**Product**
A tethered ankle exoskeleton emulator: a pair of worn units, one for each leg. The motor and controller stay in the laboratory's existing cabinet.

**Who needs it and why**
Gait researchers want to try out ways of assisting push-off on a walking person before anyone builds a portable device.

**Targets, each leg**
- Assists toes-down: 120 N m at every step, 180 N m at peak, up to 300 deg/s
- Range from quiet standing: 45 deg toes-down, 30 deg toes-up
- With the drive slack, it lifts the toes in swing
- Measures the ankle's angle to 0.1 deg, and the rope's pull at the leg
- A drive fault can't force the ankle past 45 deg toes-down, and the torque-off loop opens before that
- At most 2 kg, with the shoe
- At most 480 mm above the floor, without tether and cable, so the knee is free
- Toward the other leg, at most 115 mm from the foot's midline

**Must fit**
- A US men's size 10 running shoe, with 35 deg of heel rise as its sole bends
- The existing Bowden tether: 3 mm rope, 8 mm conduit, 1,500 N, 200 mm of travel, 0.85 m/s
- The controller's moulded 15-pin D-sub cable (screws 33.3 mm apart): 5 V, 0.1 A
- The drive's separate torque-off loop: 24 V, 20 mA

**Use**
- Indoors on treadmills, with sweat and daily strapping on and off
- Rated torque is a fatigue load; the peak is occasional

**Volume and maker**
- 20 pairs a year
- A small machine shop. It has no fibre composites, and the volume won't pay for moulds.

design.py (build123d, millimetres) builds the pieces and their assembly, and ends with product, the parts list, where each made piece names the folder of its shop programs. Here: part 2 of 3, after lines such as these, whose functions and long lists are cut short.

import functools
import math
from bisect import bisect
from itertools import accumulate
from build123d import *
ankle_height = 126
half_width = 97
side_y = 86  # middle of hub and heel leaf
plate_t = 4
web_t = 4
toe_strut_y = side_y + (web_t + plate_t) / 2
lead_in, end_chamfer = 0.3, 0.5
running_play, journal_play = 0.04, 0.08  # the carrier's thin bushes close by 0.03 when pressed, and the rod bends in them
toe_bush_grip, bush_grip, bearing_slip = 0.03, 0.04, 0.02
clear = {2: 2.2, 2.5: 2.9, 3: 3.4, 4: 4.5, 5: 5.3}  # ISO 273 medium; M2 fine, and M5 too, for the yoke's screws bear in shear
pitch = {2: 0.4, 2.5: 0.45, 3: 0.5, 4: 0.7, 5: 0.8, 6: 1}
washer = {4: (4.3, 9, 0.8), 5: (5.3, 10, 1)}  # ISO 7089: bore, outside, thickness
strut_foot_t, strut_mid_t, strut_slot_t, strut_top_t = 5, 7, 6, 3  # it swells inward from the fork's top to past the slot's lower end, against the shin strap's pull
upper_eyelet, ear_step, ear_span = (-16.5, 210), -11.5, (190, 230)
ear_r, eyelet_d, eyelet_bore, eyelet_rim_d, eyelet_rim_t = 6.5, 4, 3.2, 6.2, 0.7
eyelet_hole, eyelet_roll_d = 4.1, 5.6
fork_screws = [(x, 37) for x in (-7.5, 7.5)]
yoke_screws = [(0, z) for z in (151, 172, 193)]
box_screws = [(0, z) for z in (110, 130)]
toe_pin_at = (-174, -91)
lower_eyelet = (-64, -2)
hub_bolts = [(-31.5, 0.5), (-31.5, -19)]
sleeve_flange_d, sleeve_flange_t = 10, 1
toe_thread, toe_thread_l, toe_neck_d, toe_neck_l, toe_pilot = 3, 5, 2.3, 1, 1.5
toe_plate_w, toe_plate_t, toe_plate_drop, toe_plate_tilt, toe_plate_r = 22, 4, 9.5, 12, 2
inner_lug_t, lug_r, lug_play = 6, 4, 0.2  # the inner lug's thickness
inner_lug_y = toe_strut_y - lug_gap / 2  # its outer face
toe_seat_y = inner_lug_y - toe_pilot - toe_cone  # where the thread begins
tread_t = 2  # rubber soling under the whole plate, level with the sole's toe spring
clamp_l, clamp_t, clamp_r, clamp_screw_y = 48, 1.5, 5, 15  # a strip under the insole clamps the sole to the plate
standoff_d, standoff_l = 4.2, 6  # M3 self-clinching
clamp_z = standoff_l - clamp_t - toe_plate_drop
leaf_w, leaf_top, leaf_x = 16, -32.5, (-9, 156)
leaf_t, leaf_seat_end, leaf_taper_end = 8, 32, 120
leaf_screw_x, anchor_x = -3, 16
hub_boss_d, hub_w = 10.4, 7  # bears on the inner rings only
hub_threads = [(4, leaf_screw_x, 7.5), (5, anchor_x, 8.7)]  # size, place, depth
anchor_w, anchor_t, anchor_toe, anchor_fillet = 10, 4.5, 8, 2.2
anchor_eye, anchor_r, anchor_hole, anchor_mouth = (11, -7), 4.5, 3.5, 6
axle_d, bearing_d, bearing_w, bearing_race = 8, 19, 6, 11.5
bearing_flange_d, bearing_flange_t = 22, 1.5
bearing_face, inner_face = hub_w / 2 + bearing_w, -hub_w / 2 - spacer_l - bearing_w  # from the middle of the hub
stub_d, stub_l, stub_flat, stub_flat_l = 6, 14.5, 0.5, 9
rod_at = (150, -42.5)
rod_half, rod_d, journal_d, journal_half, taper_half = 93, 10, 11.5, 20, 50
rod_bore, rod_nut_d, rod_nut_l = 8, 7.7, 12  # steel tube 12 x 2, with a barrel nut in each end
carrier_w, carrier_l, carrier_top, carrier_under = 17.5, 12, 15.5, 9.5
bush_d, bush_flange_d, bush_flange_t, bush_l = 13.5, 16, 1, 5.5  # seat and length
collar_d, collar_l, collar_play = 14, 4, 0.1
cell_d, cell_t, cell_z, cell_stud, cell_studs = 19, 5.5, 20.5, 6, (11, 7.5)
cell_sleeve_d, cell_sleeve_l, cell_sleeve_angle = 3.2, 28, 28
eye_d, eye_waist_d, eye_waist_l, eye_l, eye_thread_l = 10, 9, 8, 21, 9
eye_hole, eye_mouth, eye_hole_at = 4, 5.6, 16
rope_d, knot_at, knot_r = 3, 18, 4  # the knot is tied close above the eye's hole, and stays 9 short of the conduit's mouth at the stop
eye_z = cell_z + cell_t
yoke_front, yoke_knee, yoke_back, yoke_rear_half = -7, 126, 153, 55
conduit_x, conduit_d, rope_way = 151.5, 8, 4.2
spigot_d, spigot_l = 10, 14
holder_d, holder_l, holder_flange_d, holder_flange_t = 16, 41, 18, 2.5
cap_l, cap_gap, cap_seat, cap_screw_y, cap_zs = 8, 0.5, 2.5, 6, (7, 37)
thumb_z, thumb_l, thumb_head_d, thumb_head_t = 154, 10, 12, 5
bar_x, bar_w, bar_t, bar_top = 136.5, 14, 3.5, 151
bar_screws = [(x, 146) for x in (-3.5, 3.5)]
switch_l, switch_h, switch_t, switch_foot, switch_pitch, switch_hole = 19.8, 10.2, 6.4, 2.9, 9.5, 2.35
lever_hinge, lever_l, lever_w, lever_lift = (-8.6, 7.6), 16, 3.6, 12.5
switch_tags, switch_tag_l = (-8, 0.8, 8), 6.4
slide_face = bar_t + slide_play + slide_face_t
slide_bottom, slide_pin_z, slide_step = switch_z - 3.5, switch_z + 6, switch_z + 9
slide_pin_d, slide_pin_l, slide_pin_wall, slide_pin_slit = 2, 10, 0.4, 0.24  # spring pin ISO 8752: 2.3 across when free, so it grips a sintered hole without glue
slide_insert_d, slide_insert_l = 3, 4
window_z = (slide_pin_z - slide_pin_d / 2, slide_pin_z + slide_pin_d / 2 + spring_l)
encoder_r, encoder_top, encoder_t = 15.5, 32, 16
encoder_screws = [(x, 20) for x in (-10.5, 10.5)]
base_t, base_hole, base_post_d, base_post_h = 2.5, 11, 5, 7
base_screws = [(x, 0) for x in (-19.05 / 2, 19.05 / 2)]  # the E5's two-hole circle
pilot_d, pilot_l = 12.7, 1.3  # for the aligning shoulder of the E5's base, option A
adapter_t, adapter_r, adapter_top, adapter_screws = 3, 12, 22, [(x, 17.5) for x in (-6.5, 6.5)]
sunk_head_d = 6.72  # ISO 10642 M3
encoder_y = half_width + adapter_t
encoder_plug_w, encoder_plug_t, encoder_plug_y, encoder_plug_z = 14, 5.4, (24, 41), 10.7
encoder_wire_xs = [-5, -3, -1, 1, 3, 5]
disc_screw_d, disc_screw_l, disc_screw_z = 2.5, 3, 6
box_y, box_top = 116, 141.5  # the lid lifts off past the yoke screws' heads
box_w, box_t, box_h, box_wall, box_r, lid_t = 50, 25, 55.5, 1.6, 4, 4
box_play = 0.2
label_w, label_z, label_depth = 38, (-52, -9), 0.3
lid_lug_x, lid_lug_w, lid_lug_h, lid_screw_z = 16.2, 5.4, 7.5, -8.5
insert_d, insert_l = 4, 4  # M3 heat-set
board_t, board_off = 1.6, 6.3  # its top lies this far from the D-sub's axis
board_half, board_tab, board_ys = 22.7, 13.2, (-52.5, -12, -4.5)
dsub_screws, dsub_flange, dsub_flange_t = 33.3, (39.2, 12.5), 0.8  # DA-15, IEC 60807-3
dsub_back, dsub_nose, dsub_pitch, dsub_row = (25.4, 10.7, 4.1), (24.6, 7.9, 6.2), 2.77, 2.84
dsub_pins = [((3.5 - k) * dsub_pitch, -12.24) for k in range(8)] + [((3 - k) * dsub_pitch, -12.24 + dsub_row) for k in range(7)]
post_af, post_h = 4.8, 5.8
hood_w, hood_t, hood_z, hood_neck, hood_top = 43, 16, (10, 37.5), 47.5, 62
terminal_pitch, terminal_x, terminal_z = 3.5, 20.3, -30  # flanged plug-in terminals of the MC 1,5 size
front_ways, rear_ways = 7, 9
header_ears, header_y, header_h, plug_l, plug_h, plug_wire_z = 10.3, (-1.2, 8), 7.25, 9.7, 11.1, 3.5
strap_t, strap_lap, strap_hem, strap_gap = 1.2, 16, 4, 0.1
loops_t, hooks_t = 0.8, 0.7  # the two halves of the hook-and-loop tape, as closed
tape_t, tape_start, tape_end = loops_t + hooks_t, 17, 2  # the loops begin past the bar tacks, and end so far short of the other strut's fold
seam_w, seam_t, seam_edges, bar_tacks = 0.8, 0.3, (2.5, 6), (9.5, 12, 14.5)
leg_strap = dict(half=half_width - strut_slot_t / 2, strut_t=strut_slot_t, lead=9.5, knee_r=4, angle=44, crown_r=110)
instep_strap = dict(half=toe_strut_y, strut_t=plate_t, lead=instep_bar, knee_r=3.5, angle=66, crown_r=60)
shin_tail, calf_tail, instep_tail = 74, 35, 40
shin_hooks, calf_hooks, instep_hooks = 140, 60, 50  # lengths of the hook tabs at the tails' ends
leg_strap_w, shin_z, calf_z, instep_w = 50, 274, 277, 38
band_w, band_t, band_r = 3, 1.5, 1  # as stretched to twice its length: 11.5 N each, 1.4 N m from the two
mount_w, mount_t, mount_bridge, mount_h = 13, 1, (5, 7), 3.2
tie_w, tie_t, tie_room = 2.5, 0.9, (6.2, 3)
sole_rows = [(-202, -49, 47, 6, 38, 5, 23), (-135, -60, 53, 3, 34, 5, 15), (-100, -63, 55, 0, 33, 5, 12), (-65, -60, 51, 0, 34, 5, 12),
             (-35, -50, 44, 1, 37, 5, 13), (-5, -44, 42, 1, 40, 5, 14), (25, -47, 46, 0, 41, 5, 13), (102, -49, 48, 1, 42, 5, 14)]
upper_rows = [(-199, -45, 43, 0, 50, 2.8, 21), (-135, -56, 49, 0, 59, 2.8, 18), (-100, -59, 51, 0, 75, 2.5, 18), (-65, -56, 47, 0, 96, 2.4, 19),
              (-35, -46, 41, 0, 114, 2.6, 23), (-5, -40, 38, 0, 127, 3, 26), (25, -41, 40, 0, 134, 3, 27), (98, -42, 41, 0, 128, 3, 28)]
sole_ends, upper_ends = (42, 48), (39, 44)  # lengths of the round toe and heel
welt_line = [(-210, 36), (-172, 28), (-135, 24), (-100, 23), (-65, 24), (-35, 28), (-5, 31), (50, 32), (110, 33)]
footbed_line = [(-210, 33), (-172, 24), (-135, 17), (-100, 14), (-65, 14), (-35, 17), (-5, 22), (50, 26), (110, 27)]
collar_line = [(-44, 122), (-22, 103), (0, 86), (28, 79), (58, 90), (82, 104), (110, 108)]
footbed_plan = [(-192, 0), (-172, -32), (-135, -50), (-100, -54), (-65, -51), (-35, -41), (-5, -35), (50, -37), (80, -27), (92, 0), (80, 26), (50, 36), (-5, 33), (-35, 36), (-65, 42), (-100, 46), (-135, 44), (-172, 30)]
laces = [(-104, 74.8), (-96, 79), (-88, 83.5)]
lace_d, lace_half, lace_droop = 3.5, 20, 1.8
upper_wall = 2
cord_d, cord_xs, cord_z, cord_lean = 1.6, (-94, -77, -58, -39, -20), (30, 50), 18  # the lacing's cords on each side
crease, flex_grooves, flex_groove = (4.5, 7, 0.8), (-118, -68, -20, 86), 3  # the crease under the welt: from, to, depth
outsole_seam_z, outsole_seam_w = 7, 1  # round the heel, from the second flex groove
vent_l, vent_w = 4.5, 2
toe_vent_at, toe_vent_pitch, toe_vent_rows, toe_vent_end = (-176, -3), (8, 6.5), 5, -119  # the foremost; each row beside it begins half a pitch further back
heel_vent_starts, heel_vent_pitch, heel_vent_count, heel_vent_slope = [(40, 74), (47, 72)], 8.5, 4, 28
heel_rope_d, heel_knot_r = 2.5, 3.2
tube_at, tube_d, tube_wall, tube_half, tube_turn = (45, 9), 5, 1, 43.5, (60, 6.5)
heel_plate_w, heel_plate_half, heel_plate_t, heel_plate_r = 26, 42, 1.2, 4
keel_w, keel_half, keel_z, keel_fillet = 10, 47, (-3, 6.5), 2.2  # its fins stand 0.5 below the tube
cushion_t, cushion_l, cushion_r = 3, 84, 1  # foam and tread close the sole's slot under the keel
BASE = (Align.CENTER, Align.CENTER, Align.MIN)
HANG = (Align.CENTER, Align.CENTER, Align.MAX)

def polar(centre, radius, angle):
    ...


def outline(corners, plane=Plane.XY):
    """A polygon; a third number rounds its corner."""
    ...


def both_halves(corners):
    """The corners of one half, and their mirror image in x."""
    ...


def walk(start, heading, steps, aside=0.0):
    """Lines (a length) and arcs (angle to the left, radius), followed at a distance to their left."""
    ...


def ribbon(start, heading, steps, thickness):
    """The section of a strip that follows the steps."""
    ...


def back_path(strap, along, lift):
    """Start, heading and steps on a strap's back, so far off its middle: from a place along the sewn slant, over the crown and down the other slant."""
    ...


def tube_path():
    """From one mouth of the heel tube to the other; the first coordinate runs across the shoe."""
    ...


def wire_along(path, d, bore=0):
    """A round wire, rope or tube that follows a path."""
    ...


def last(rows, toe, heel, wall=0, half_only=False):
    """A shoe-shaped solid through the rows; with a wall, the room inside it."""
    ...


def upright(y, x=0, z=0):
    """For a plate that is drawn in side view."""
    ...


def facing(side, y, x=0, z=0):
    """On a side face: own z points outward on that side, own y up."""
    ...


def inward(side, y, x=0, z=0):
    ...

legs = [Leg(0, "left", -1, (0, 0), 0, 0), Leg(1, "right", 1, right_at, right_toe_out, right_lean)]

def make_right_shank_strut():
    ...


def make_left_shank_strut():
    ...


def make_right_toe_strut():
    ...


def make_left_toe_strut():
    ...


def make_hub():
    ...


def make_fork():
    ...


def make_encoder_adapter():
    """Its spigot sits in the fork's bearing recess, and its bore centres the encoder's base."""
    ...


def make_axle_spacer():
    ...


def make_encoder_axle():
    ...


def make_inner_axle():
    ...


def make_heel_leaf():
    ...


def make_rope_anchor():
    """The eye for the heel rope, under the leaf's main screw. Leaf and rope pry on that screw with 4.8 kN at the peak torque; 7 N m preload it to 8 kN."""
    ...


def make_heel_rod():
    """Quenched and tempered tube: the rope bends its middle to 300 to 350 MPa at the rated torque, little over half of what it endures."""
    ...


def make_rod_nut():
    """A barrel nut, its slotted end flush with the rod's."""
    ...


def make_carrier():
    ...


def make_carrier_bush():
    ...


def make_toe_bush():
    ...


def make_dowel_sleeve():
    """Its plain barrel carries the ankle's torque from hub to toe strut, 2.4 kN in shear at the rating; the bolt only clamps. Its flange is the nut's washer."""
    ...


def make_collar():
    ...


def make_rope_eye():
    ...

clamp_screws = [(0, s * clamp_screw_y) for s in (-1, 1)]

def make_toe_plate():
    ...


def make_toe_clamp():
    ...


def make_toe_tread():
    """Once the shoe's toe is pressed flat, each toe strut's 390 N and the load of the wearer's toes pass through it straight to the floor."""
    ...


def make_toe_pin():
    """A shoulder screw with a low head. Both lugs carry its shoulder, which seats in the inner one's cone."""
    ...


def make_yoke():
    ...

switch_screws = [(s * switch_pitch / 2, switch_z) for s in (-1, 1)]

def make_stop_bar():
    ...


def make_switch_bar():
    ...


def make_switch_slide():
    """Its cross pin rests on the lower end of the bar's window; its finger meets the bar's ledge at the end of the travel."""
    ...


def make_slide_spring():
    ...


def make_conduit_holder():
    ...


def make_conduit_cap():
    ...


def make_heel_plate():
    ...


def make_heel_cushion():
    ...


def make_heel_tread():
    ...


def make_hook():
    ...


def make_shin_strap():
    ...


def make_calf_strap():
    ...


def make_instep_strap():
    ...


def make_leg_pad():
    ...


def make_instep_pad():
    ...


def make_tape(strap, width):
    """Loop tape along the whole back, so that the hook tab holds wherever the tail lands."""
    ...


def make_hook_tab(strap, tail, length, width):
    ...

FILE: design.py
def make_bar_tacks(strap, width):
    """Three rows through the lap."""
    with BuildPart() as tacks:
        for along in bar_tacks:
            start, heading, _ = back_path(strap, along, (strap_t + seam_t) / 2)
            extrude(ribbon(start, heading, [seam_w], seam_t), amount=width / 2 - seam_edges[0], both=True)
    return tacks.part


def make_seams(strap, tail, width):
    """A row of stitches across the loop tape's end, and two along each edge as far as the tail."""
    start, heading, (slant, (turn, radius), _) = back_path(strap, tape_start + seam_edges[0], (strap_t + seam_t) / 2 + loops_t)
    with BuildPart() as seams:
        extrude(ribbon(start, heading, [seam_w], seam_t), amount=width / 2 - seam_edges[0], both=True)
        row = ribbon(start, heading, [slant, (turn + tail, radius)], seam_t)
        for z in (s * (width / 2 - edge) for s in (-1, 1) for edge in seam_edges):
            extrude(row.moved(Pos(0, 0, z)), amount=seam_w / 2, both=True)
    return seams.part


# Sensor box

def header_length(ways):
    return ways * terminal_pitch + header_ears


header_slots = [(-1, header_length(front_ways)), (1, header_length(rear_ways))]
header_mid = board_off - header_h / 2


def sensor_box(side):
    """A box, open at the top, with a slot for each terminal header; its back, with the inserts, lies toward the strut."""
    back = -side * box_t / 2
    standoff = box_y - box_t / 2 - half_width
    with BuildPart() as box:
        with BuildSketch(Plane.XY.offset(-lid_t)):
            RectangleRounded(box_w, box_t, box_r)
        extrude(amount=lid_t - box_h)
        fillet(box.faces().sort_by(Axis.Z)[0].edges(), 2)
        with BuildSketch(Plane.XY):
            RectangleRounded(box_w - 2 * box_wall, box_t - 2 * box_wall, box_r - box_wall)
        extrude(amount=box_wall - box_h, mode=Mode.SUBTRACT)
        for s, length in header_slots:
            with Locations((s * box_w / 2, header_mid, terminal_z - length / 2 - box_play)):
                Box(4 * box_wall, header_h + 2 * box_play, box_h, align=BASE, mode=Mode.SUBTRACT)
        with Locations(*[(0, board_off + board_t / 2 + s * (board_t / 2 + box_play + 0.6), box_wall - box_h) for s in (-1, 1)]):
            Box(20, 1.2, 3, align=BASE)  # the board's lower edge stands between these
        with Locations(*[facing(-side, box_t / 2, x, z - box_top) for x, z in box_screws]):
            Cylinder(6, standoff, align=BASE)
            with Locations((0, 0, standoff)):
                Cylinder(insert_d / 2, standoff + box_wall, align=HANG, mode=Mode.SUBTRACT)
        with BuildSketch(facing(side, box_t / 2, 0, sum(label_z) / 2)):  # the label's recess
            RectangleRounded(label_w, label_z[1] - label_z[0], 2)
        extrude(amount=-label_depth, mode=Mode.SUBTRACT)
        with Locations(*[Location((s * lid_lug_x, back, lid_screw_z), (90, 0, 0)) for s in (-1, 1)]):
            Cylinder(1.25, 3 * box_wall, mode=Mode.SUBTRACT)
    return box.part


def make_left_sensor_box():
    return sensor_box(-1)


def make_right_sensor_box():
    return sensor_box(1)


def make_box_lid():
    with BuildPart() as lid:
        with BuildSketch():
            RectangleRounded(box_w, box_t, box_r)
        extrude(amount=-lid_t)
        fillet(lid.faces().sort_by(Axis.Z)[-1].edges(), 1.5)
        Box(dsub_back[0] + 0.4, dsub_flange[1] - 0.7, 3 * lid_t, mode=Mode.SUBTRACT)
        for s, length in header_slots:  # tongues close the slots above the headers
            with Locations((s * (box_w - box_wall) / 2, header_mid, -lid_t)):
                Box(box_wall, header_h, -lid_t - terminal_z - length / 2 - box_play, align=HANG)
        with Locations(*[(s * lid_lug_x, 0, -lid_t) for s in (-1, 1)]):
            Box(lid_lug_w, box_t - 2 * (box_wall + box_play), lid_lug_h, align=HANG)
        with Locations(*[Location((s * lid_lug_x, 0, lid_screw_z), (90, 0, 0)) for s in (-1, 1)]):
            Cylinder(0.85, box_t, mode=Mode.SUBTRACT)  # pilot holes, for a left or a right box
        with Locations(*[(s * dsub_screws / 2, 0, 0) for s in (-1, 1)]):
            Cylinder(insert_d / 2, insert_l + 1, align=HANG, mode=Mode.SUBTRACT)
    return lid.part


board_corners = both_halves([(board_half, board_ys[0], 1), (board_half, board_ys[1], 1), (board_tab, board_ys[1], 0.5), (board_tab, board_ys[2], 1)])


def terminal_pins(ways):
    return [(k - (ways - 1) / 2) * terminal_pitch for k in range(ways)]


def make_board():
    with BuildPart() as board:
        extrude(outline(board_corners), amount=board_t)
        with Locations(*dsub_pins):
            Hole(0.5)
        with Locations(*[(s * terminal_x, terminal_z + y) for s, ways in ((-1, front_ways), (1, rear_ways)) for y in terminal_pins(ways)]):
            Hole(0.6)
    return board.part


# Bought parts

def d_shape(width, depth):
    taper = depth * math.tan(math.radians(10))
    return outline(both_halves([(width / 2 + 0.3, -depth / 2, 2), (width / 2 + 0.3 - taper, depth / 2, 2)]))


def make_dsub_socket():
    with BuildPart() as socket:
        with BuildSketch():
            RectangleRounded(*dsub_flange, 1.5)
            with GridLocations(dsub_screws, 0, 2, 1):
                Circle(1.6, mode=Mode.SUBTRACT)
        extrude(amount=dsub_flange_t)
        extrude(d_shape(*dsub_nose[:2]), amount=dsub_flange_t + dsub_nose[2])
        Box(*dsub_back, align=HANG)
        for k, (x, z) in enumerate(dsub_pins):
            y = dsub_row / 2 * (-1 if k < 8 else 1)
            with Locations((x, y, 0)):
                Box(0.6, 0.6, 0.3 - z, align=HANG)
            with Locations((x, y, z)):
                Box(0.6, board_off + 3 - y, 0.6, align=(Align.CENTER, Align.MIN, Align.CENTER))
    return socket.part


def make_jack_post():
    with BuildPart() as post:
        with BuildSketch():
            RegularPolygon(post_af / 2, 6, major_radius=False, rotation=30)
        extrude(amount=post_h)
        Cylinder(1.5, 4.5, align=HANG)
        with Locations((0, 0, post_h)):
            Hole(1.5, 4.8)
    return post.part


def make_plug_shell():
    with BuildPart() as shell:
        with Locations((0, 0, dsub_flange_t + 0.4)):
            add(extrude(d_shape(dsub_nose[0] + 1.4, dsub_nose[1] + 1.4), amount=hood_z[0] - dsub_flange_t - 0.4, mode=Mode.PRIVATE))
        extrude(d_shape(dsub_nose[0] + 0.05, dsub_nose[1] + 0.05), amount=dsub_flange_t + dsub_nose[2], mode=Mode.SUBTRACT)
        with Locations(*[(x, s * (dsub_nose[1] / 2 + 1.4), 5.5) for s in (-1, 1) for x in (-4, 0, 4)]):  # earthing dimples
            Sphere(1.1, mode=Mode.SUBTRACT)
    return shell.part


def make_plug_hood():
    low, shoulder = hood_z
    with BuildPart() as hood:
        with Locations((0, 0, low)):
            Box(hood_w, hood_t - 3, shoulder - low, align=BASE)
        fillet(hood.edges(), 1.5)
        extrude(outline(both_halves([(12.5, low), (12.5, 26), (6.5, hood_neck, 1)]), Plane.XZ), amount=hood_t / 2, both=True)
        for s in (-1, 1):  # the two grip panels
            face = Plane.XZ.offset(s * hood_t / 2)
            for panel in ([(10, 14.5, 1), (10, 25.5, 1)], [(8.5, 31, 1), (5.2, 44, 1)]):
                extrude(outline(both_halves(panel), face), amount=0.5, both=True, mode=Mode.SUBTRACT)
        with Locations((0, 0, hood_neck)):
            Cylinder(6, hood_top - hood_neck, align=BASE)
        fillet(hood.edges().sort_by(Axis.Z)[-1], 1.5)
        with Locations(*[(0, 0, hood_neck + z) for z in (3.5, 7, 10.5)]):
            Torus(6, 0.6, mode=Mode.SUBTRACT)
        with GridLocations(dsub_screws, 0, 2, 1):
            Hole(1.6)
    return hood.part


def make_plug_screw():
    with BuildPart() as screw:
        Cone(3.5, 2.8, 22.5, align=BASE)
        Cylinder(1.5, plug_screw_l, align=HANG)
        with Locations((0, 0, 22.5)):
            Box(1, 8, 3, mode=Mode.SUBTRACT)
    return screw.part


plug_screw_l = hood_z[1] - dsub_flange_t - post_h + 4


def make_header(ways):
    near, far = header_y
    with BuildPart() as header:
        with Locations((0, (near + far) / 2, 0)):
            Box(header_length(ways), far - near, header_h, align=BASE)
        with Locations((0, far, 1)):
            Box(ways * terminal_pitch, 13, 5.4, align=BASE, mode=Mode.SUBTRACT)
        with Locations(*[(x, 0, 0) for x in terminal_pins(ways)]):
            Box(0.8, 0.8, 3, align=HANG)
        with Locations(*[Location((s * flange_screw_x(ways), far, plug_wire_z), (-90, 0, 0)) for s in (-1, 1)]):
            Hole(1, 5)
    return header.part


def flange_screw_x(ways):
    return header_length(ways) / 2 - 2.4


def make_terminal_plug(ways):
    face = header_y[1]
    with BuildPart() as plug:
        with Locations((0, face + plug_l / 2, 0)):
            Box(ways * terminal_pitch, plug_l, plug_h, align=BASE)
        chamfer(plug.edges().filter_by(Axis.X).group_by(Axis.Z)[-1].sort_by(Axis.Y)[-1], 1.5)
        with Locations((0, face + 3, 0.6)):
            Box(header_length(ways), 6, 5.8, align=BASE)
        with Locations((0, face, 1)):
            Box(ways * terminal_pitch, 13, 5.4, align=BASE)
        with Locations(*[Location((s * flange_screw_x(ways), face + 6, plug_wire_z), (-90, 0, 0)) for s in (-1, 1)]):
            Cylinder(1, 10, align=HANG)  # captive flange screws
            Cylinder(1.7, 1.2, align=BASE)
        with Locations(*[(x, face + 3, plug_h) for x in terminal_pins(ways)]):
            Hole(1.2, 1.5)
        with Locations(*[Location((x, face + plug_l, plug_wire_z), (-90, 0, 0)) for x in terminal_pins(ways)]):
            Cylinder(1.45, 5, align=HANG, mode=Mode.SUBTRACT)
    return plug.part


def encoder_outline():
    with BuildSketch() as sketch:
        add(outline(both_halves([(encoder_r, 0), (encoder_r, encoder_top, 6)])))
        Circle(encoder_r)
    return sketch.sketch


def make_encoder_base():
    with BuildPart() as base:
        extrude(encoder_outline(), amount=base_t)
        Cylinder((pilot_d - running_play) / 2, pilot_l, align=HANG)
        Hole(base_hole / 2)
        with Locations(*base_screws):
            Hole(clear[2] / 2)
        with Locations(*encoder_screws):
            Cylinder(base_post_d / 2, base_post_h, align=BASE)
            Hole(1)
    return base.part


def make_encoder_housing():
    """The cover, with the read head in it."""
    with BuildPart() as housing:
        extrude(encoder_outline().moved(Pos(0, 0, base_t)), amount=encoder_t - base_t)
        fillet(housing.faces().sort_by(Axis.Z)[-1].edges(), 1)
        chamfer(housing.faces().sort_by(Axis.Z)[0].edges(), lead_in)
        Cylinder(13.5, encoder_t - 2, align=BASE, mode=Mode.SUBTRACT)
        with Locations((0, encoder_top, encoder_plug_z)):
            Box(encoder_plug_w - running_play, 2 * (encoder_top - encoder_plug_y[0]), encoder_plug_t - running_play, mode=Mode.SUBTRACT)
        with Locations((0, encoder_top, encoder_t)):  # room for the plug's latch
            Box(encoder_plug_w, 4, 6, mode=Mode.SUBTRACT)
        with Locations(*encoder_screws):
            Cylinder((base_post_d + running_play) / 2, base_post_h, align=BASE, mode=Mode.SUBTRACT)
            with Locations((0, 0, encoder_t)):
                CounterBoreHole(clear[2] / 2, 2.2, 1)
    return housing.part


def make_encoder_disc():
    with BuildPart() as disc:
        with BuildSketch(Plane.XY.offset(3)):
            Circle(5)
        extrude(amount=7)
        with Locations((0, 0, 9)):
            Cylinder(12.7, 0.6)
        Hole(stub_d / 2)
        with Locations(Location((0, 0, disc_screw_z), (90, 0, 0))):
            Cylinder(disc_screw_d / 2, 6, align=BASE, mode=Mode.SUBTRACT)
    return disc.part


def make_encoder_plug():
    low, high = encoder_plug_y
    with BuildPart() as plug:
        with Locations((0, (low + high) / 2, encoder_plug_z)):
            Box(encoder_plug_w, high - low, encoder_plug_t)
        with Locations(*[(0, high - 1 - 2.2 * k, encoder_plug_z + encoder_plug_t / 2) for k in range(4)]):
            Box(encoder_plug_w - 2, 1.2, 2.4)
        with Locations(*[Location((x, high, encoder_plug_z), (-90, 0, 0)) for x in encoder_wire_xs]):
            Cylinder(0.75, 4, align=HANG, mode=Mode.SUBTRACT)
    return plug.part


def make_load_cell():
    with BuildPart() as cell:
        Cylinder(cell_d / 2, cell_t, align=BASE)
        chamfer(cell.edges().filter_by(GeomType.CIRCLE), 0.4)
        Cylinder(cell_stud / 2, cell_studs[0], align=HANG)
        with Locations((0, 0, cell_t)):
            Cylinder(cell_stud / 2, cell_studs[1], align=BASE)
        with Locations(Location((0, 0, cell_t / 2), (0, 90, 0))):  # the lead's spring sleeve
            Cylinder(cell_sleeve_d / 2, cell_d / 2 + cell_sleeve_l, align=BASE)
            Cylinder(cell_sleeve_d / 2 + 0.4, cell_d / 2 + 4, align=BASE)
    return cell.part


def make_rope_end():
    """The drive rope's loop through the eye, its knot and its tail."""
    reach, bend, low = eye_d / 2 - 0.7, 2.3, eye_hole_at + 0.45
    rise = [2 * reach, (90, bend), 4, (32, 6), 5.5]
    right = walk((-reach, low), 0, rise)
    loop = Wire([*(e.mirror(Plane.YZ) for e in right[1:]), *right])
    knot = eye_hole_at + knot_at - 0.5
    with BuildPart() as rope:
        add(wire_along(Plane.XZ * loop, rope_d))
        with Locations((0, 0, knot - 1.5)):
            Sphere(knot_r + 0.6, rotation=(90, 0, 30))
            with Locations(Rot(0, 98, 0)):
                Cylinder(2.2, 15, align=BASE)
                with Locations((0, 0, 15)):
                    Sphere(knot_r, rotation=(20, 70, 0))
    return rope.part


knot_top = eye_z + eye_hole_at + knot_at + knot_r - 1.4


heel_knot_path = ((anchor_w / 2 + heel_knot_r - 1, -0.3), 180, [anchor_w + heel_knot_r - 3, (64, 4), 1])  # outward, and up


def make_heel_knot():
    """The heel rope's end: through the anchor's eye, with a stopper knot and a tail."""
    centre = anchor_w / 2 + math.sqrt(heel_knot_r ** 2 - (anchor_mouth / 2) ** 2) + 1
    with BuildPart() as rope:
        add(wire_along(Plane.ZY * Wire(walk(*heel_knot_path)), heel_rope_d))
        with Locations((0, 0, centre)):
            Sphere(heel_knot_r, rotation=(90, 0, 30))
            with Locations(Rot(90, 0, 0) * Rot(-35, 0, 0)):
                Cylinder(heel_rope_d / 2, 9, align=BASE)
    return rope.part


def make_heel_tube():
    return wire_along(Plane.YZ * Wire(walk(*tube_path())), tube_d - bearing_slip, tube_d - 2 * tube_wall)


def make_conduit_end():
    with BuildPart() as conduit:
        Cylinder(conduit_d / 2, conduit_end_l, align=BASE)
        Hole(rope_way / 2)
    return conduit.part


conduit_end_l = holder_l - holder_flange_t + 4


def make_thumb_screw():
    with BuildPart() as screw:
        Cylinder(thumb_head_d / 2, thumb_head_t, align=BASE)
        chamfer(screw.edges().filter_by(GeomType.CIRCLE), 0.5)
        with Locations((0, 0, thumb_head_t / 2)), PolarLocations(thumb_head_d / 2, 24):
            Box(0.5, 0.5, thumb_head_t, rotation=(0, 0, 45), mode=Mode.SUBTRACT)
        Cylinder(1.5, thumb_l, align=HANG)
    return screw.part


def make_switch_case():
    top = switch_h - switch_foot
    with BuildPart() as case:
        with Locations((0, top - switch_h / 2, 0)):
            Box(switch_l, switch_h, switch_t, align=BASE)
        chamfer(case.edges().filter_by(Axis.Z), 0.4)
        with GridLocations(switch_pitch, 0, 2, 1):
            Hole(switch_hole / 2)
        with Locations((-2.5, top - 1.4, switch_t / 2)):
            Box(2.9, 2.8, 2.1, mode=Mode.SUBTRACT)
        with Locations((*lever_hinge, switch_t / 2)):
            Cylinder(0.65, lever_w + 0.2, mode=Mode.SUBTRACT)
    return case.part


def make_switch_lever():
    with BuildPart() as lever:
        with Locations(Location((*lever_hinge, switch_t / 2), (0, 0, lever_lift))):
            Cylinder(0.6, lever_w)
            with Locations((lever_l / 2, 0, 0)):
                Box(lever_l, 0.3, lever_w)
        with Locations(Location((-2.5, 7.6, switch_t / 2), (90, 0, 0))):
            Cylinder(1, 2.55)
    return lever.part


def make_switch_terminals():
    with BuildPart() as tags:
        with Locations(*[(x, -switch_foot - switch_tag_l / 2, switch_t / 2) for x in switch_tags]):
            Box(0.5, switch_tag_l, 3.2)
        with Locations(*[Location((x, 2.2 - switch_foot - switch_tag_l, switch_t / 2), (0, 90, 0)) for x in switch_tags]):
            Cylinder(0.8, 2, mode=Mode.SUBTRACT)
    return tags.part


def make_bearing_outer():
    with BuildPart() as ring:
        Cylinder(bearing_d / 2, bearing_w, align=BASE)
        with Locations((0, 0, bearing_w)):
            Cylinder(bearing_flange_d / 2, bearing_flange_t, align=HANG)
        Hole(bearing_race / 2 + 0.05)
        with Locations((0, 0, 0), (0, 0, bearing_w)):  # the shields lie below the rings' faces
            Cylinder(bearing_d / 2 - 1.2, 0.6, mode=Mode.SUBTRACT)
    return ring.part


def make_ring(bore, outside, height):
    with BuildPart() as ring:
        Cylinder(outside / 2, height, align=BASE)
        Hole(bore / 2)
    return ring.part


def make_insert(d, outside, length):
    with BuildPart() as insert:
        Cylinder(outside / 2, length, align=HANG)
        Hole(d / 2)
    return insert.part


def make_spring_pin():
    with BuildPart() as pin:
        Cylinder(slide_pin_d / 2, slide_pin_l, align=HANG)
        chamfer(pin.edges().filter_by(GeomType.CIRCLE), slide_pin_wall / 2)
        Hole(slide_pin_d / 2 - slide_pin_wall)
        with Locations((slide_pin_d / 2, 0)):
            Box(slide_pin_d, slide_pin_slit, slide_pin_l, align=HANG, mode=Mode.SUBTRACT)
    return pin.part


def make_eyelet():
    with BuildPart() as eyelet:
        Cylinder(eyelet_rim_d / 2, eyelet_rim_t, align=BASE)
        Cylinder(eyelet_d / 2, plate_t, align=HANG)
        with Locations((0, 0, -plate_t)):  # rolled over behind the plate
            Cylinder(eyelet_roll_d / 2, eyelet_rim_t, align=HANG)
        Hole(eyelet_bore / 2)
        ends = eyelet.faces().sort_by(Axis.Z)
        fillet(ends[0].edges() + ends[-1].edges(), eyelet_rim_t - 0.15)
    return eyelet.part


def make_band(length):
    with BuildPart() as band:
        with BuildSketch():
            with Locations((0, length / 2)):
                SlotCenterToCenter(length, 2 * (band_r + band_t), rotation=90)
                SlotCenterToCenter(length, 2 * band_r, rotation=90, mode=Mode.SUBTRACT)
        extrude(amount=band_w / 2, both=True)
    return band.part


def make_tie_mount():
    with BuildPart() as mount:
        with BuildSketch():
            RectangleRounded(mount_w, mount_w, 0.8)
        extrude(amount=mount_t)
        Box(*mount_bridge, mount_h, align=BASE)
        with Locations((0, 0, mount_t)):
            Box(mount_w, tie_w + 0.5, tie_t + 0.2, align=BASE, mode=Mode.SUBTRACT)
    return mount.part


def make_cable_tie():
    low, high = mount_t + tie_t + 0.2, mount_h + tie_room[1]
    with BuildPart() as tie:
        with BuildSketch(Plane.XZ):
            with Locations((0, (low + high) / 2)):
                RectangleRounded(tie_room[0] + 2 * tie_t, high - low + 2 * tie_t, 0.4 + tie_t)
                RectangleRounded(tie_room[0], high - low, 0.4, mode=Mode.SUBTRACT)
        extrude(amount=tie_w / 2, both=True)
        with Locations((tie_room[0] / 2 + 1.8, 0, mount_h)):
            Box(3.2, 4, 3.6, align=BASE)
    return tie.part


def make_screw(d, length, head_d, head_h, key, domed=False):
    """Cap, button and pan heads, with a hexagon socket or (key = 0) a cross recess."""
    with BuildPart() as screw:
        Cylinder(head_d / 2, head_h, align=BASE)
        crown = screw.edges().sort_by(Axis.Z)[-1]
        fillet(crown, 0.8 * head_h) if domed else chamfer(crown, 0.1 * head_h)
        Cylinder(d / 2, length, align=HANG)
        chamfer(screw.edges().filter_by(GeomType.CIRCLE).sort_by(Axis.Z)[0], 0.12 * d)
        with BuildSketch(Plane.XY.offset(head_h)):
            if key:
                RegularPolygon(key / 2, 6, major_radius=False)
            else:
                Rectangle(d, d / 4)
                Rectangle(d / 4, d)
        extrude(amount=-0.55 * head_h, mode=Mode.SUBTRACT)
    return screw.part


def make_sunk_screw(d, length, head_d, key):
    with BuildPart() as screw:
        Cylinder(d / 2, length, align=HANG)
        chamfer(screw.edges().sort_by(Axis.Z)[0], 0.1 * d)
        Cone(d / 2, head_d / 2, (head_d - d) / 2, align=HANG)
        with BuildSketch():
            RegularPolygon(key / 2, 6, major_radius=False)
        extrude(amount=-0.4 * d, mode=Mode.SUBTRACT)
    return screw.part


def make_set_screw():
    with BuildPart() as screw:
        Cylinder(disc_screw_d / 2, disc_screw_l, align=HANG)
        chamfer(screw.edges().sort_by(Axis.Z)[0], lead_in)
        with BuildSketch():
            RegularPolygon(0.65, 6, major_radius=False)
        extrude(amount=-1.2, mode=Mode.SUBTRACT)
    return screw.part


def make_nut(d, across, height, collar=0):
    with BuildPart() as nut:
        with BuildSketch():
            RegularPolygon(across / 2, 6, major_radius=False)
        extrude(amount=height)
        if collar:
            Cylinder(across / 2 - 0.25, height + collar, align=BASE)
        Hole(d / 2)
    return nut.part


def beyond(line, z):
    """In side view, all that lies between a line and the height z."""
    with BuildSketch(Plane.XZ) as sketch:
        with BuildLine():
            Spline(*line)
            Polyline(line[-1], (line[-1][0], z), (line[0][0], z), line[0])
        make_face()
    return sketch.sketch


def footbed():
    with BuildPart() as hollow:
        with BuildSketch():
            with BuildLine():
                Spline(*footbed_plan, periodic=True)
            make_face()
        extrude(amount=50)
        extrude(beyond(footbed_line, -5), amount=half_width, both=True, mode=Mode.SUBTRACT)
    return hollow.part


@functools.cache
def make_left_sole():
    # bought with the shoe; its grooves for the toe and heel plates are routed by hand in a jig, and have no program
    toe, heel = legs[0].toe, Pos(tube_at[0], 0, tube_at[1])
    lowered = lambda by: [(x, z - by) for x, z in welt_line]
    with BuildPart() as band:
        extrude(beyond(lowered(crease[1]), 60) - beyond(lowered(crease[0]), 61), amount=half_width, both=True)
        with Locations((flex_grooves[1], 0, outsole_seam_z)):
            Box(2 * half_width, 2 * half_width, outsole_seam_w, align=(Align.MIN, Align.CENTER, Align.CENTER))
        add(last(sole_rows, *sole_ends, crease[2]), mode=Mode.SUBTRACT)
    with BuildPart() as sole:
        add(last(sole_rows, *sole_ends))
        extrude(beyond(welt_line, 60), amount=half_width, both=True, mode=Mode.SUBTRACT)
        add(footbed(), mode=Mode.SUBTRACT)
        add(band.part, mode=Mode.SUBTRACT)
        with Locations(*[(x, 0, flex_groove + 1.5) for x in flex_grooves]):
            Box(flex_groove, 2 * half_width, 10, align=HANG, mode=Mode.SUBTRACT)
        with Locations(toe * Pos(0, 0, -toe_plate_drop - toe_plate_t - tread_t)):  # the toe spring
            Box(2 * half_width, 2 * half_width, 20, align=HANG, mode=Mode.SUBTRACT)
        with Locations(toe * Pos(0, 0, -toe_plate_drop)):  # the toe plate's groove
            Box(toe_plate_w + 0.2, 2 * half_width, 20, align=HANG, mode=Mode.SUBTRACT)
        with Locations(toe * Pos(0, 0, clamp_z)):  # the clamp strip's recess and holes
            Box(toe_plate_w + 0.2, clamp_l + 0.2, 3 * clamp_t, align=BASE, mode=Mode.SUBTRACT)
            with Locations(*clamp_screws):
                Hole(standoff_d / 2 + 0.1)
        with Locations(heel * Pos(0, 0, keel_z[1] + bearing_slip)):  # the heel plate's T-slot, open on the inner side
            Box(keel_w + 0.2, 2 * half_width, 20, align=HANG, mode=Mode.SUBTRACT)
            with Locations((0, -heel_plate_half - keel_fillet, 0)):
                Box(heel_plate_w + 0.2, 2 * half_width, heel_plate_t + 2 * bearing_slip, align=(Align.CENTER, Align.MIN, Align.MAX), mode=Mode.SUBTRACT)
    return sole.part

@functools.cache
def make_left_upper():
    with BuildPart() as upper:
        add(last(upper_rows, *upper_ends, half_only=True))
        extrude(beyond(welt_line, 0), amount=half_width, both=True, mode=Mode.SUBTRACT)
        add(last(upper_rows, *upper_ends, upper_wall, half_only=True), mode=Mode.SUBTRACT)
        extrude(beyond(collar_line, 160), amount=half_width, both=True, mode=Mode.SUBTRACT)
        with BuildSketch():
            for row in range(-toe_vent_rows, toe_vent_rows + 1):
                x, y = toe_vent_at[0] + abs(row) * toe_vent_pitch[0] / 2, toe_vent_at[1] + row * toe_vent_pitch[1]
                with Locations(*[(x + along, y) for along in range(0, round(toe_vent_end - x), toe_vent_pitch[0])]):
                    Ellipse(vent_l / 2, vent_w / 2)
        extrude(amount=ankle_height, mode=Mode.SUBTRACT)
        with BuildSketch(Plane.XZ):
            with Locations(*[polar(start, k * heel_vent_pitch, heel_vent_slope) for start in heel_vent_starts for k in range(heel_vent_count)]):
                Ellipse(vent_l / 2, vent_w / 2, rotation=heel_vent_slope)
        extrude(amount=half_width, both=True, mode=Mode.SUBTRACT)
    return upper.part


def make_lace():
    with BuildPart() as lace:
        for x, z in laces:
            add(wire_along(Edge.make_three_point_arc((x, -lace_half, z - lace_droop), (x, 0, z), (x, lace_half, z - lace_droop)), lace_d))
    return lace.part


@functools.cache
def make_left_cords():
    """The cords that run from the welt toward the lace, in a V from each foot."""
    def on_upper(s, x, z):
        place, normal = min(make_left_upper().find_intersection_points(Axis((x, s * half_width, z), (0, -s, 0))), key=lambda hit: -s * hit[0].Y)
        return place + normal * (cord_d / 2 - strap_gap)

    with BuildPart() as cords:
        for s in (-1, 1):
            for x in cord_xs:
                for start, lean in ((x + cord_d, 0), (x - cord_d, cord_lean - 4 * cord_d)):
                    places = [on_upper(s, start - lean * f, cord_z[0] + (cord_z[1] - cord_z[0]) * f) for f in (0, 0.5, 1)]
                    add(wire_along(Edge.make_three_point_arc(*places), cord_d))
    return cords.part


def mirrored(shape, plane=Plane.XZ):
    with BuildPart() as piece:
        add(mirror(shape, plane, mode=Mode.PRIVATE))
    return piece.part


def make_right_cords():
    return mirrored(make_left_cords())


def make_right_sole():
    return mirrored(make_left_sole())


def make_right_upper():
    return mirrored(make_left_upper())


if __name__ == "__main__":
    left, right = legs
    left_strut, right_strut, hub, fork, leaf = make_left_shank_strut(), make_right_shank_strut(), make_hub(), make_fork(), make_heel_leaf()
    left_toe_strut, right_toe_strut, dowel_sleeve = make_left_toe_strut(), make_right_toe_strut(), make_dowel_sleeve()
    encoder_axle, inner_axle, spacer, anchor, rod, carrier = make_encoder_axle(), make_inner_axle(), make_axle_spacer(), make_rope_anchor(), make_heel_rod(), make_carrier()
    carrier_bush, toe_bush, collar, eye, toe_plate, toe_pin = make_carrier_bush(), make_toe_bush(), make_collar(), make_rope_eye(), make_toe_plate(), make_toe_pin()
    rod_nut, toe_clamp, tread, heel_plate, tube, heel_knot = make_rod_nut(), make_toe_clamp(), make_toe_tread(), make_heel_plate(), make_heel_tube(), make_heel_knot()
    cushion, heel_tread = make_heel_cushion(), make_heel_tread()
    yoke, stop_bar, switch_bar, holder, cap, hook = make_yoke(), make_stop_bar(), make_switch_bar(), make_conduit_holder(), make_conduit_cap(), make_hook()
    slide, spring, slide_pin = make_switch_slide(), make_slide_spring(), make_spring_pin()
    shin, calf, pad, instep, instep_pad = make_shin_strap(), make_calf_strap(), make_leg_pad(), make_instep_strap(), make_instep_pad()
    leg_tape, instep_tape = make_tape(leg_strap, leg_strap_w), make_tape(instep_strap, instep_w)
    leg_tacks, instep_tacks = make_bar_tacks(leg_strap, leg_strap_w), make_bar_tacks(instep_strap, instep_w)
    closures = [(leg_strap, shin_tail, shin_hooks, leg_strap_w), (leg_strap, calf_tail, calf_hooks, leg_strap_w), (instep_strap, instep_tail, instep_hooks, instep_w)]
    shin_tab, calf_tab, instep_tab = (make_hook_tab(*closure) for closure in closures)
    shin_seams, calf_seams, instep_seams = (make_seams(strap, tail, width) for strap, tail, _, width in closures)
    lid, board, socket, post, shell, hood, plug_screw = make_box_lid(), make_board(), make_dsub_socket(), make_jack_post(), make_plug_shell(), make_plug_hood(), make_plug_screw()
    front_header, rear_header, front_plug, rear_plug = make_header(front_ways), make_header(rear_ways), make_terminal_plug(front_ways), make_terminal_plug(rear_ways)
    adapter, encoder_base, housing, disc, encoder_plug = make_encoder_adapter(), make_encoder_base(), make_encoder_housing(), make_encoder_disc(), make_encoder_plug()
    cell, rope_end, conduit_end = make_load_cell(), make_rope_end(), make_conduit_end()
    switch_case, switch_lever, switch_terminals, thumb_screw = make_switch_case(), make_switch_lever(), make_switch_terminals(), make_thumb_screw()
    outer_ring, inner_ring, eyelet, standoff = make_bearing_outer(), make_ring(axle_d, bearing_race, bearing_w), make_eyelet(), make_ring(3, standoff_d, standoff_l)
    insert, slide_insert = make_insert(3, insert_d, insert_l), make_insert(2, slide_insert_d, slide_insert_l)
    mount, tie, left_band, right_band = make_tie_mount(), make_cable_tie(), make_band(left.band_length()), make_band(right.band_length())
    washer_m4, washer_m5, lock_nut, thin_nut = make_ring(*washer[4]), make_ring(*washer[5]), make_nut(5, 8, 4.7, 1.5), make_nut(6, 10, 3)
    cap_m5x20, cap_m5x18, cap_m5x14 = (make_screw(5, length, 8.5, 5, 4) for length in (20, 18, 14))
    cap_m4x16, cap_m4x12, cap_m25x8, cap_m2x6 = make_screw(4, 16, 7, 4, 3), make_screw(4, 12, 7, 4, 3), make_screw(2.5, 8, 4.5, 2.5, 2), make_screw(2, 6, 3.8, 2, 1.5)
    button_m5x10, button_m4x14, button_m3x12 = make_screw(5, 10, 9.5, 2.75, 3, True), make_screw(4, 14, 7.6, 2.2, 2.5, True), make_screw(3, 12, 5.7, 1.65, 2, True)
    pan_m2x6, pan_m2x10, pan_m2x12 = (make_screw(2, length, 4, 1.6, 0, True) for length in (6, 10, 12))
    sunk_m3x8 = make_sunk_screw(3, 8, sunk_head_d, 2)
    set_screw, tapping_screw = make_set_screw(), make_screw(2.2, 6.5, 4.2, 1.8, 0, True)
    each_side = [(leg, s) for leg in legs for s in leg.sides]
    down, rearward, t4, t5 = Rot(180, 0, 0), Rot(0, 90, 0), washer[4][2], washer[5][2]
    leaf_under, strut_face, plate_under, keel_under = leaf_top - leaf_t, toe_strut_y + plate_t / 2, -toe_plate_drop - toe_plate_t, tube_at[1] + keel_z[0]
    bearings = [Pos(0, 0, bearing_face - bearing_w), Pos(0, 0, inner_face + bearing_w) * down]

    assembly = Compound(children=[
        *[leg.toe * toe_plate for leg in legs],  # Toe plate
        *[leg.toe * facing(s, toe_seat_y) * toe_pin for leg, s in each_side],  # Toe pin, thread lock
        *[leg.toe * Pos(0, 0, plate_under) * down * tread for leg in legs],  # Toe tread
        *[leg.toe * Pos(0, 0, clamp_z) * toe_clamp for leg in legs],  # Toe clamp
        *[leg.toe * Pos(*at, clamp_z + clamp_t) * down * standoff for leg in legs for at in clamp_screws],  # Toe clamp standoff
        *[leg.toe * Pos(*at, plate_under) * down * sunk_m3x8 for leg in legs for at in clamp_screws],  # Toe clamp screw, thread lock
        left.floor * make_left_sole(),  # Left shoe sole-1
        left.floor * make_left_upper(),  # Left shoe upper-1
        right.floor * make_right_sole(),  # Right shoe sole-1
        right.floor * make_right_upper(),  # Right shoe upper-1
        left.floor * Pos(0, -3, 0) * make_lace(),  # Left shoe lace-1
        right.floor * Pos(0, 3, 0) * make_lace(),  # Right shoe lace-1
        left.floor * make_left_cords(),  # Left shoe cords-1
        right.floor * make_right_cords(),  # Right shoe cords-1
        *[leg.floor * Pos(tube_at[0], 0, tube_at[1]) * heel_plate for leg in legs],  # Heel plate
        *[leg.floor * Pos(tube_at[0], 0, tube_at[1]) * tube for leg in legs],  # Heel tube
        *[leg.floor * Pos(tube_at[0], 0, keel_under) * down * cushion for leg in legs],  # Heel cushion
        *[leg.floor * Pos(tube_at[0], 0, keel_under - cushion_t) * down * heel_tread for leg in legs],  # Heel tread
        *[leg.foot * upright(-toe_strut_y) * left_toe_strut for leg in legs],  # Left toe strut
        *[leg.foot * upright(toe_strut_y) * right_toe_strut for leg in legs],  # Right toe strut
        *[leg.foot * facing(s, toe_strut_y, *toe_pin_at) * turn * Pos(0, 0, plate_t / 2) * toe_bush for leg, s in each_side for turn in (Pos(), down)],  # Toe bush
        *[leg.foot * upright(s * side_y) * hub for leg, s in each_side],  # Hub
        *[leg.foot * facing(s, strut_face, *at) * washer_m5 for leg, s in each_side for at in hub_bolts],  # Toe strut washer
        *[leg.foot * facing(s, strut_face + t5, *at) * cap_m5x18 for leg, s in each_side for at in hub_bolts],  # Toe strut bolt
        *[leg.foot * inward(s, side_y - web_t / 2, *at) * dowel_sleeve for leg, s in each_side for at in hub_bolts],  # Dowel sleeve
        *[leg.foot * inward(s, side_y - web_t / 2 - sleeve_flange_t, *at) * lock_nut for leg, s in each_side for at in hub_bolts],  # Toe strut nut
        *[leg.foot * Pos(0, s * side_y, leaf_top) * leaf for leg, s in each_side],  # Heel leaf
        *[leg.foot * Pos(leaf_screw_x, s * side_y, leaf_under) * down * button_m4x14 for leg, s in each_side],  # Leaf screw, thread lock
        *[leg.anchor(s) * anchor for leg, s in each_side],  # Rope anchor
        *[leg.foot * Pos(anchor_x, s * side_y, leaf_under - anchor_t) * down * cap_m5x20 for leg, s in each_side],  # Anchor screw, thread lock
        *[leg.knot(s) * heel_knot for leg, s in each_side],  # Heel rope knot
        *[leg.rod * Rot(0, 0, 90) * rod for leg in legs],  # Heel rod
        *[leg.rod * facing(s, rod_half) * rod_nut for leg, s in each_side],  # Rod nut
        *[leg.foot * Pos(rod_at[0], s * side_y, leaf_top) * washer_m4 for leg, s in each_side],  # Rod washer
        *[leg.foot * Pos(rod_at[0], s * side_y, leaf_top + t4) * cap_m4x16 for leg, s in each_side],  # Rod screw, thread lock
        *[leg.rod * facing(s, carrier_l / 2 + bush_flange_t + collar_play) * collar for leg, s in each_side],  # Collar
        *[leg.foot * facing(leg.side, side_y) * encoder_axle for leg in legs],  # Encoder axle
        *[leg.foot * facing(-leg.side, side_y) * inner_axle for leg in legs],  # Inner axle
        *[leg.foot * inward(s, side_y - hub_w / 2) * spacer for leg, s in each_side],  # Axle spacer
        *[leg.foot * inward(s, side_y + inner_face) * washer_m5 for leg, s in each_side],  # Axle washer
        *[leg.foot * inward(s, side_y + inner_face - t5) * button_m5x10 for leg, s in each_side],  # Axle screw, thread lock
        *[leg.foot * facing(s, side_y) * place * inner_ring for leg, s in each_side for place in bearings],  # Ankle bearing inner ring
        *[leg.shank * facing(s, side_y) * place * outer_ring for leg, s in each_side for place in bearings],  # Ankle bearing outer ring
        *[leg.foot * facing(leg.side, encoder_y) * disc for leg in legs],  # Encoder disc
        *[leg.foot * facing(leg.side, encoder_y) * Pos(0, stub_flat - stub_d / 2 - disc_screw_l, disc_screw_z) * Rot(90, 0, 0) * set_screw for leg in legs],  # Disc set screw
        *[leg.instep * instep for leg in legs],  # Instep strap
        *[leg.instep * instep_pad for leg in legs],  # Instep pad
        *[leg.instep * instep_tape for leg in legs],  # Instep tape
        *[leg.instep * instep_tab for leg in legs],  # Instep hook tab
        *[leg.instep * instep_seams for leg in legs],  # Instep seams
        *[leg.instep * instep_tacks for leg in legs],  # Instep bar tacks
        *[leg.foot * facing(s, strut_face, *lower_eyelet) * eyelet for leg, s in each_side],  # Lower eyelet
        *[leg.hook(s, False) * hook for leg, s in each_side],  # Lower hook
        *[leg.foot * facing(s, side_y + leaf_w / 2, leaf_x[1] - mount_w / 2, leaf_top - mount_w / 2) * mount for leg, s in each_side],  # Leaf tie mount
        *[leg.mounts[0] * mount for leg in legs],  # Hub tie mount
        *[leg.mounts[0] * Rot(0, 0, 90 + 90 * leg.side) * tie for leg in legs],  # Hub cable tie
        *[leg.carrier * upright(0) * carrier for leg in legs],  # Carrier
        *[leg.carrier * facing(s, carrier_l / 2) * carrier_bush for leg, s in each_side],  # Carrier bush
        *[leg.carrier * Pos(0, 0, carrier_top) * thin_nut for leg in legs],  # Load cell nut
        *[leg.cell * cell for leg in legs],  # Load cell
        *[leg.carrier * Pos(0, 0, eye_z) * eye for leg in legs],  # Rope eye, thread lock
        *[leg.carrier * Pos(0, 0, eye_z) * rope_end for leg in legs],  # Drive rope end
        *[leg.shank * facing(s, side_y) * fork for leg, s in each_side],  # Ankle fork
        *[leg.shank * upright(-half_width) * left_strut for leg in legs],  # Left shank strut
        *[leg.shank * upright(half_width) * right_strut for leg in legs],  # Right shank strut
        *[leg.shank * facing(s, half_width, *at) * washer_m4 for leg, s in each_side for at in fork_screws],  # Fork washer
        *[leg.shank * facing(s, half_width + t4, *at) * cap_m4x12 for leg, s in each_side for at in fork_screws],  # Fork screw, thread lock
        *[leg.shank * yoke for leg in legs],  # Yoke
        *[leg.shank * facing(s, half_width, *at) * washer_m5 for leg, s in each_side for at in yoke_screws],  # Yoke washer
        *[leg.shank * facing(s, half_width + t5, *at) * cap_m5x14 for leg, s in each_side for at in yoke_screws],  # Yoke screw, thread lock
        *[leg.bar * switch_bar for leg in legs],  # Switch bar
        *[leg.shank * facing(-leg.side, yoke_rear_half, bar_x) * stop_bar for leg in legs],  # Stop bar
        *[leg.shank * facing(s, yoke_rear_half + bar_t, bar_x + x, z) * cap_m25x8 for leg, s in each_side for x, z in bar_screws],  # Stop bar screw, thread lock
        *[leg.bar * slide for leg in legs],  # Switch slide
        *[leg.bar * Pos(0, slide_pin_z, slide_face) * slide_pin for leg in legs],  # Slide pin
        *[leg.bar * Pos(0, window_z[1], bar_t / 2) * Rot(90, 0, 0) * spring for leg in legs],  # Slide spring
        *[leg.bar * Pos(*at, slide_face) * slide_insert for leg in legs for at in switch_screws],  # Slide insert
        *[leg.switch * switch_case for leg in legs],  # Limit switch
        *[leg.switch * switch_lever for leg in legs],  # Limit switch lever
        *[leg.switch * switch_terminals for leg in legs],  # Limit switch terminals
        *[leg.bar * Pos(*at, slide_face + switch_t) * pan_m2x10 for leg in legs for at in switch_screws],  # Switch screw, thread lock
        *[leg.holder * holder for leg in legs],  # Conduit holder
        *[leg.holder * Pos(0, 0, holder_flange_t) * conduit_end for leg in legs],  # Bowden conduit end
        *[leg.holder * Pos(0, 0, z) * cap for leg in legs for z in cap_zs],  # Conduit cap
        *[leg.holder * Pos(cap_seat, s * cap_screw_y, z) * rearward * cap_m2x6 for leg in legs for z in cap_zs for s in (-1, 1)],  # Cap screw, thread lock
        *[leg.shank * Pos(conduit_x + (spigot_d - running_play) / 2 + thumb_l, 0, thumb_z) * rearward * thumb_screw for leg in legs],  # Thumb screw
        *[leg.shank * facing(leg.side, half_width) * adapter for leg in legs],  # Encoder adapter
        *[leg.encoder * Pos(*at) * sunk_m3x8 for leg in legs for at in adapter_screws],  # Adapter screw, thread lock
        *[leg.encoder * encoder_base for leg in legs],  # Encoder base
        *[leg.encoder * Pos(*at, base_t) * pan_m2x6 for leg in legs for at in base_screws],  # Encoder base screw
        *[leg.encoder * housing for leg in legs],  # Encoder
        *[leg.encoder * encoder_plug for leg in legs],  # Encoder plug
        *[leg.encoder * Pos(*at, encoder_t - 1) * pan_m2x12 for leg in legs for at in encoder_screws],  # Encoder screw
        left.box * make_left_sensor_box(),  # Left sensor box-1
        right.box * make_right_sensor_box(),  # Right sensor box-1
        *[leg.shank * inward(leg.side, half_width, *at) * insert for leg in legs for at in box_screws],  # Box insert
        *[leg.shank * inward(leg.side, half_width - strut_mid_t, *at) * button_m3x12 for leg in legs for at in box_screws],  # Box screw, thread lock
        *[leg.box * lid for leg in legs],  # Box lid
        *[leg.box * Pos(s * dsub_screws / 2, 0, 0) * insert for leg, s in each_side],  # Lid insert
        *[leg.box * facing(-leg.side, box_t / 2, s * lid_lug_x, lid_screw_z) * tapping_screw for leg, s in each_side],  # Lid screw
        *[leg.board * board for leg in legs],  # Breakout board
        *[leg.box * socket for leg in legs],  # D-sub socket
        *[leg.box * Pos(s * dsub_screws / 2, 0, dsub_flange_t) * post for leg, s in each_side],  # Jack post
        *[leg.headers[0] * front_header for leg in legs],  # Front header
        *[leg.headers[1] * rear_header for leg in legs],  # Rear header
        *[leg.headers[0] * front_plug for leg in legs],  # Front terminal plug
        *[leg.headers[1] * rear_plug for leg in legs],  # Rear terminal plug
        *[leg.box * shell for leg in legs],  # Signal plug shell
        *[leg.box * hood for leg in legs],  # Signal plug
        *[leg.box * Pos(s * dsub_screws / 2, 0, hood_z[1]) * plug_screw for leg, s in each_side],  # Signal plug screw
        *[place * mount for leg in legs for place in leg.mounts[1:]],  # Tie mount
        *[place * Rot(0, 0, 90 + 90 * leg.side) * tie for leg in legs for place in leg.mounts[1:]],  # Cable tie
        *[leg.shin * shin for leg in legs],  # Shin strap
        *[leg.shin * pad for leg in legs],  # Shin pad
        *[leg.shin * leg_tape for leg in legs],  # Shin tape
        *[leg.shin * shin_tab for leg in legs],  # Shin hook tab
        *[leg.shin * shin_seams for leg in legs],  # Shin seams
        *[leg.shin * leg_tacks for leg in legs],  # Shin bar tacks
        *[leg.calf * calf for leg in legs],  # Calf strap
        *[leg.calf * pad for leg in legs],  # Calf pad
        *[leg.calf * leg_tape for leg in legs],  # Calf tape
        *[leg.calf * calf_tab for leg in legs],  # Calf hook tab
        *[leg.calf * calf_seams for leg in legs],  # Calf seams
        *[leg.calf * leg_tacks for leg in legs],  # Calf bar tacks
        *[leg.shank * facing(s, half_width, *upper_eyelet) * eyelet for leg, s in each_side],  # Upper eyelet
        *[leg.hook(s, True) * hook for leg, s in each_side],  # Upper hook
        *[left.band(s) * left_band for s in left.sides],  # Left return band
        *[right.band(s) * right_band for s in right.sides],  # Right return band
    ])

    # Pieces, by the link that carries them: how many to a leg, and what they are

    def made(folder, material, finish, **more):
        return {"folder": folder, "material": material, "finish": finish, **more}

    def bought(name, material, finish, grams, **more):
        return {"bought": name, "material": material, "finish": finish, "grams": grams, **more}

    def standard(name):
        return {"bought": name, "finish": "stainless steel"}

    def thread(male, d, start, end):
        return {"male": male, "d": d, "pitch": pitch[d], "from": list(start), "to": list(end)}

    alloy, stainless, black, bright = "aluminium 7075-T6", "stainless steel 303", "#232326 anodised", "stainless steel"
    clear_anodised, matt_black = "aluminium", "#232326 paint"  # struts, yoke and leaves are painted, for anodising would cost them a third of their fatigue strength
    black_zinc = "#232326 steel"
    webbing, beige, green = "#1e1e20 fabric", "#bdbab0 plastic", "#7fd18f plastic"
    shoe = "running shoe US 10, knit upper and EVA sole"
    ball_bearing = "flanged ball bearing F698ZZ, 8 x 19 x 6"
    kit_encoder = "optical kit encoder E5, 5000 counts, differential, 5 V, bore 6"
    microswitch = "subminiature microswitch with lever, 20 x 10, 5 A, solder"
    tether = "Bowden tether of the off-board servo actuator (1.6 kW, 5:1, rope drum), 8 mm conduit, 3 mm Vectran rope, 1500 N"
    signal_cable = "moulded DA-15 cable plug, male, with thumb screws"
    adhesive_mount, nylon_tie = "adhesive cable tie mount 13 x 13", "cable tie 2.5 x 100, nylon, 80 N"
    loop_tape, hook_tape = "sew-on loop tape, {} wide", "sew-on hook tape, {} wide"  # each 0.3 g to 1000 mm2
    seams_entry = bought("bonded nylon sewing thread, Tex 90", "fabric", "#45454a fabric", 0.1)
    eyelet_entry = bought("tubular rivet 4 x 0.4 x 6.5, DIN 7340", "stainless steel 304", bright, 0.3, set=True)
    hook_entry = made("hook", "stainless spring steel 301", bright)
    pad_entry = made("leg_pad", "foam", "#2a2a2e foam")
    links = {
        "toe": {
            "Toe plate": (1, made("toe_plate", alloy, black, threads=[thread(False, toe_thread, (0, s * toe_seat_y, 0), (0, s * (inner_lug_y - inner_lug_t), 0)) for s in (-1, 1)])),
            "Toe pin, thread lock": (2, made("toe_pin", stainless, bright, threads=[thread(True, toe_thread, (0, 0, -toe_thread_l), (0, 0, -toe_neck_l))])),
            "Toe tread": (1, made("toe_tread", "rubber NR", "black rubber")),
            "Toe clamp": (1, made("toe_clamp", "aluminium 6061-T6", "aluminium")),
            "Toe clamp standoff": (2, standard("STANDOFF M3x6")),
            "Toe clamp screw, thread lock": (2, standard("ISO10642 M3x8"))},
        "foot": {
            "Heel plate": (1, made("heel_plate", alloy, clear_anodised)),
            "Heel tube": (1, bought("flexible nylon tube 5 x 1, 101 long", "PA6", "#e6e2d6 plastic", 1.4)),
            "Heel cushion": (1, made("heel_cushion", "foam", "white foam")),  # EVA, as hard as the sole's
            "Heel tread": (1, made("heel_tread", "rubber NR", "black rubber")),
            "Left toe strut": (1, made("left_toe_strut", alloy, matt_black)),
            "Right toe strut": (1, made("right_toe_strut", alloy, matt_black)),
            "Toe bush": (4, made("toe_bush", "phosphor bronze", "bronze")),
            "Hub": (2, made("hub", alloy, black, threads=[thread(False, d, (x, leaf_top, 0), (x, leaf_top + depth, 0)) for d, x, depth in hub_threads])),
            "Dowel sleeve": (4, made("dowel_sleeve", "alloy steel 42CrMo4", "zinc steel")),
            "Toe strut washer": (4, standard("ISO7089 M5")),
            "Toe strut bolt": (4, standard("ISO4762 M5x18 A4-80")),
            "Toe strut nut": (4, standard("ISO7040 M5")),
            "Heel leaf": (2, made("heel_leaf", alloy, "#3a3b3d paint")),
            "Leaf screw, thread lock": (2, standard("ISO7380 M4x14")),
            "Rope anchor": (2, made("rope_anchor", alloy, black)),
            "Anchor screw, thread lock": (2, {"bought": "ISO4762 M5x20 12.9", "finish": black_zinc}),
            "Heel rope knot": (2, bought("Vectran rope 2.5 mm, 5 kN", "Vectran rope", "#cdb98c fabric", 0.25)),
            "Heel rod": (1, made("heel_rod", "alloy steel 42CrMo4", black_zinc)),
            "Rod nut": (2, made("rod_nut", alloy, "aluminium", threads=[thread(False, 4, (0, rod_nut_d / 2, side_y - rod_half), (0, -rod_nut_d / 2, side_y - rod_half))])),
            "Rod washer": (2, standard("ISO7089 M4")),
            "Rod screw, thread lock": (2, standard("ISO4762 M4x16")),
            "Collar": (2, made("collar", alloy, clear_anodised)),
            "Encoder axle": (1, made("encoder_axle", stainless, bright)),
            "Inner axle": (1, made("inner_axle", stainless, bright)),
            "Axle spacer": (2, made("axle_spacer", alloy, "aluminium")),
            "Axle washer": (2, standard("ISO7089 M5")),
            "Axle screw, thread lock": (2, standard("ISO7380 M5x10")),
            "Ankle bearing inner ring": (4, bought(ball_bearing, "bearing steel 100Cr6", "steel", 2.5)),
            "Encoder disc": (1, bought(f"hub disc of the {kit_encoder}", "aluminium", "aluminium", 2, threads=[thread(False, disc_screw_d, (0, -5, disc_screw_z), (0, -stub_d / 2, disc_screw_z))])),
            "Disc set screw": (1, standard("ISO4026 M2.5x3")),
            "Instep strap": (1, made("instep_strap", "fabric", "#2b2a30 fabric")),
            "Instep pad": (1, made("instep_pad", "foam", "#2a2a2e foam")),
            "Instep tape": (1, bought(loop_tape.format(instep_w), "fabric", webbing, 2)),
            "Instep hook tab": (1, bought(hook_tape.format(instep_w), "fabric", webbing, 0.6)),
            "Instep seams": (1, seams_entry),
            "Instep bar tacks": (1, seams_entry),
            "Lower eyelet": (2, eyelet_entry),
            "Lower hook": (2, hook_entry),
            "Leaf tie mount": (2, bought(adhesive_mount + ", black", "PA6", "black plastic", 0.3)),
            "Hub tie mount": (1, bought(adhesive_mount, "PA6", "white plastic", 0.3)),
            "Hub cable tie": (1, bought(nylon_tie, "PA6", "black plastic", 0.1, flexible=True))},
        "carrier": {
            "Carrier": (1, made("carrier", alloy, clear_anodised, threads=[thread(False, cell_stud, (0, carrier_top, 0), (0, bush_d / 2, 0))])),
            "Carrier bush": (2, made("carrier_bush", "phosphor bronze", "bronze")),
            "Load cell nut": (1, standard("ISO4035 M6")),
            "Load cell": (1, bought("in-line load cell 19 mm, 2.2 kN, 350 ohm bridge, M6 studs", "stainless steel", bright, 15,
                                    threads=[thread(True, cell_stud, (0, 0, 0), (0, 0, -cell_studs[0])), thread(True, cell_stud, (0, 0, cell_t), (0, 0, cell_t + cell_studs[1]))])),
            "Rope eye, thread lock": (1, made("rope_eye", alloy, clear_anodised)),
            "Drive rope end": (1, bought(tether, "Vectran rope", "#d9ccae fabric", 1.2))},
        "shank": {
            "Ankle bearing outer ring": (4, bought(ball_bearing, "bearing steel 100Cr6", "steel", 5.8)),
            "Ankle fork": (2, made("fork", alloy, black)),
            "Left shank strut": (1, made("left_shank_strut", alloy, matt_black)),
            "Right shank strut": (1, made("right_shank_strut", alloy, matt_black)),
            "Fork washer": (4, standard("ISO7089 M4")),
            "Fork screw, thread lock": (4, standard("ISO4762 M4x12")),
            "Yoke": (1, made("yoke", alloy, "#303033 paint")),
            "Yoke washer": (6, standard("ISO7089 M5")),
            "Yoke screw, thread lock": (6, standard("ISO4762 M5x14 A4-80")),
            "Switch bar": (1, made("switch_bar", alloy, black)),
            "Stop bar": (1, made("stop_bar", alloy, black)),
            "Stop bar screw, thread lock": (4, standard("ISO4762 M2.5x8")),
            "Slide spring": (1, made("slide_spring", "stainless steel 304", bright)),
            "Conduit holder": (1, made("conduit_holder", alloy, "nickel")),
            "Bowden conduit end": (1, bought(tether, "coiled steel in a PE sheath", "black plastic", 6)),
            "Conduit cap": (2, made("conduit_cap", alloy, "nickel")),
            "Cap screw, thread lock": (4, standard("ISO4762 M2x6")),
            "Thumb screw": (1, bought("knurled thumb screw M3 x 10, head 12 x 5", stainless, "#6f7176 steel", 4.5, threads=[thread(True, 3, (0, 0, 0), (0, 0, -thumb_l))])),
            "Encoder adapter": (1, made("encoder_adapter", alloy, black)),
            "Adapter screw, thread lock": (2, standard("ISO10642 M3x8")),
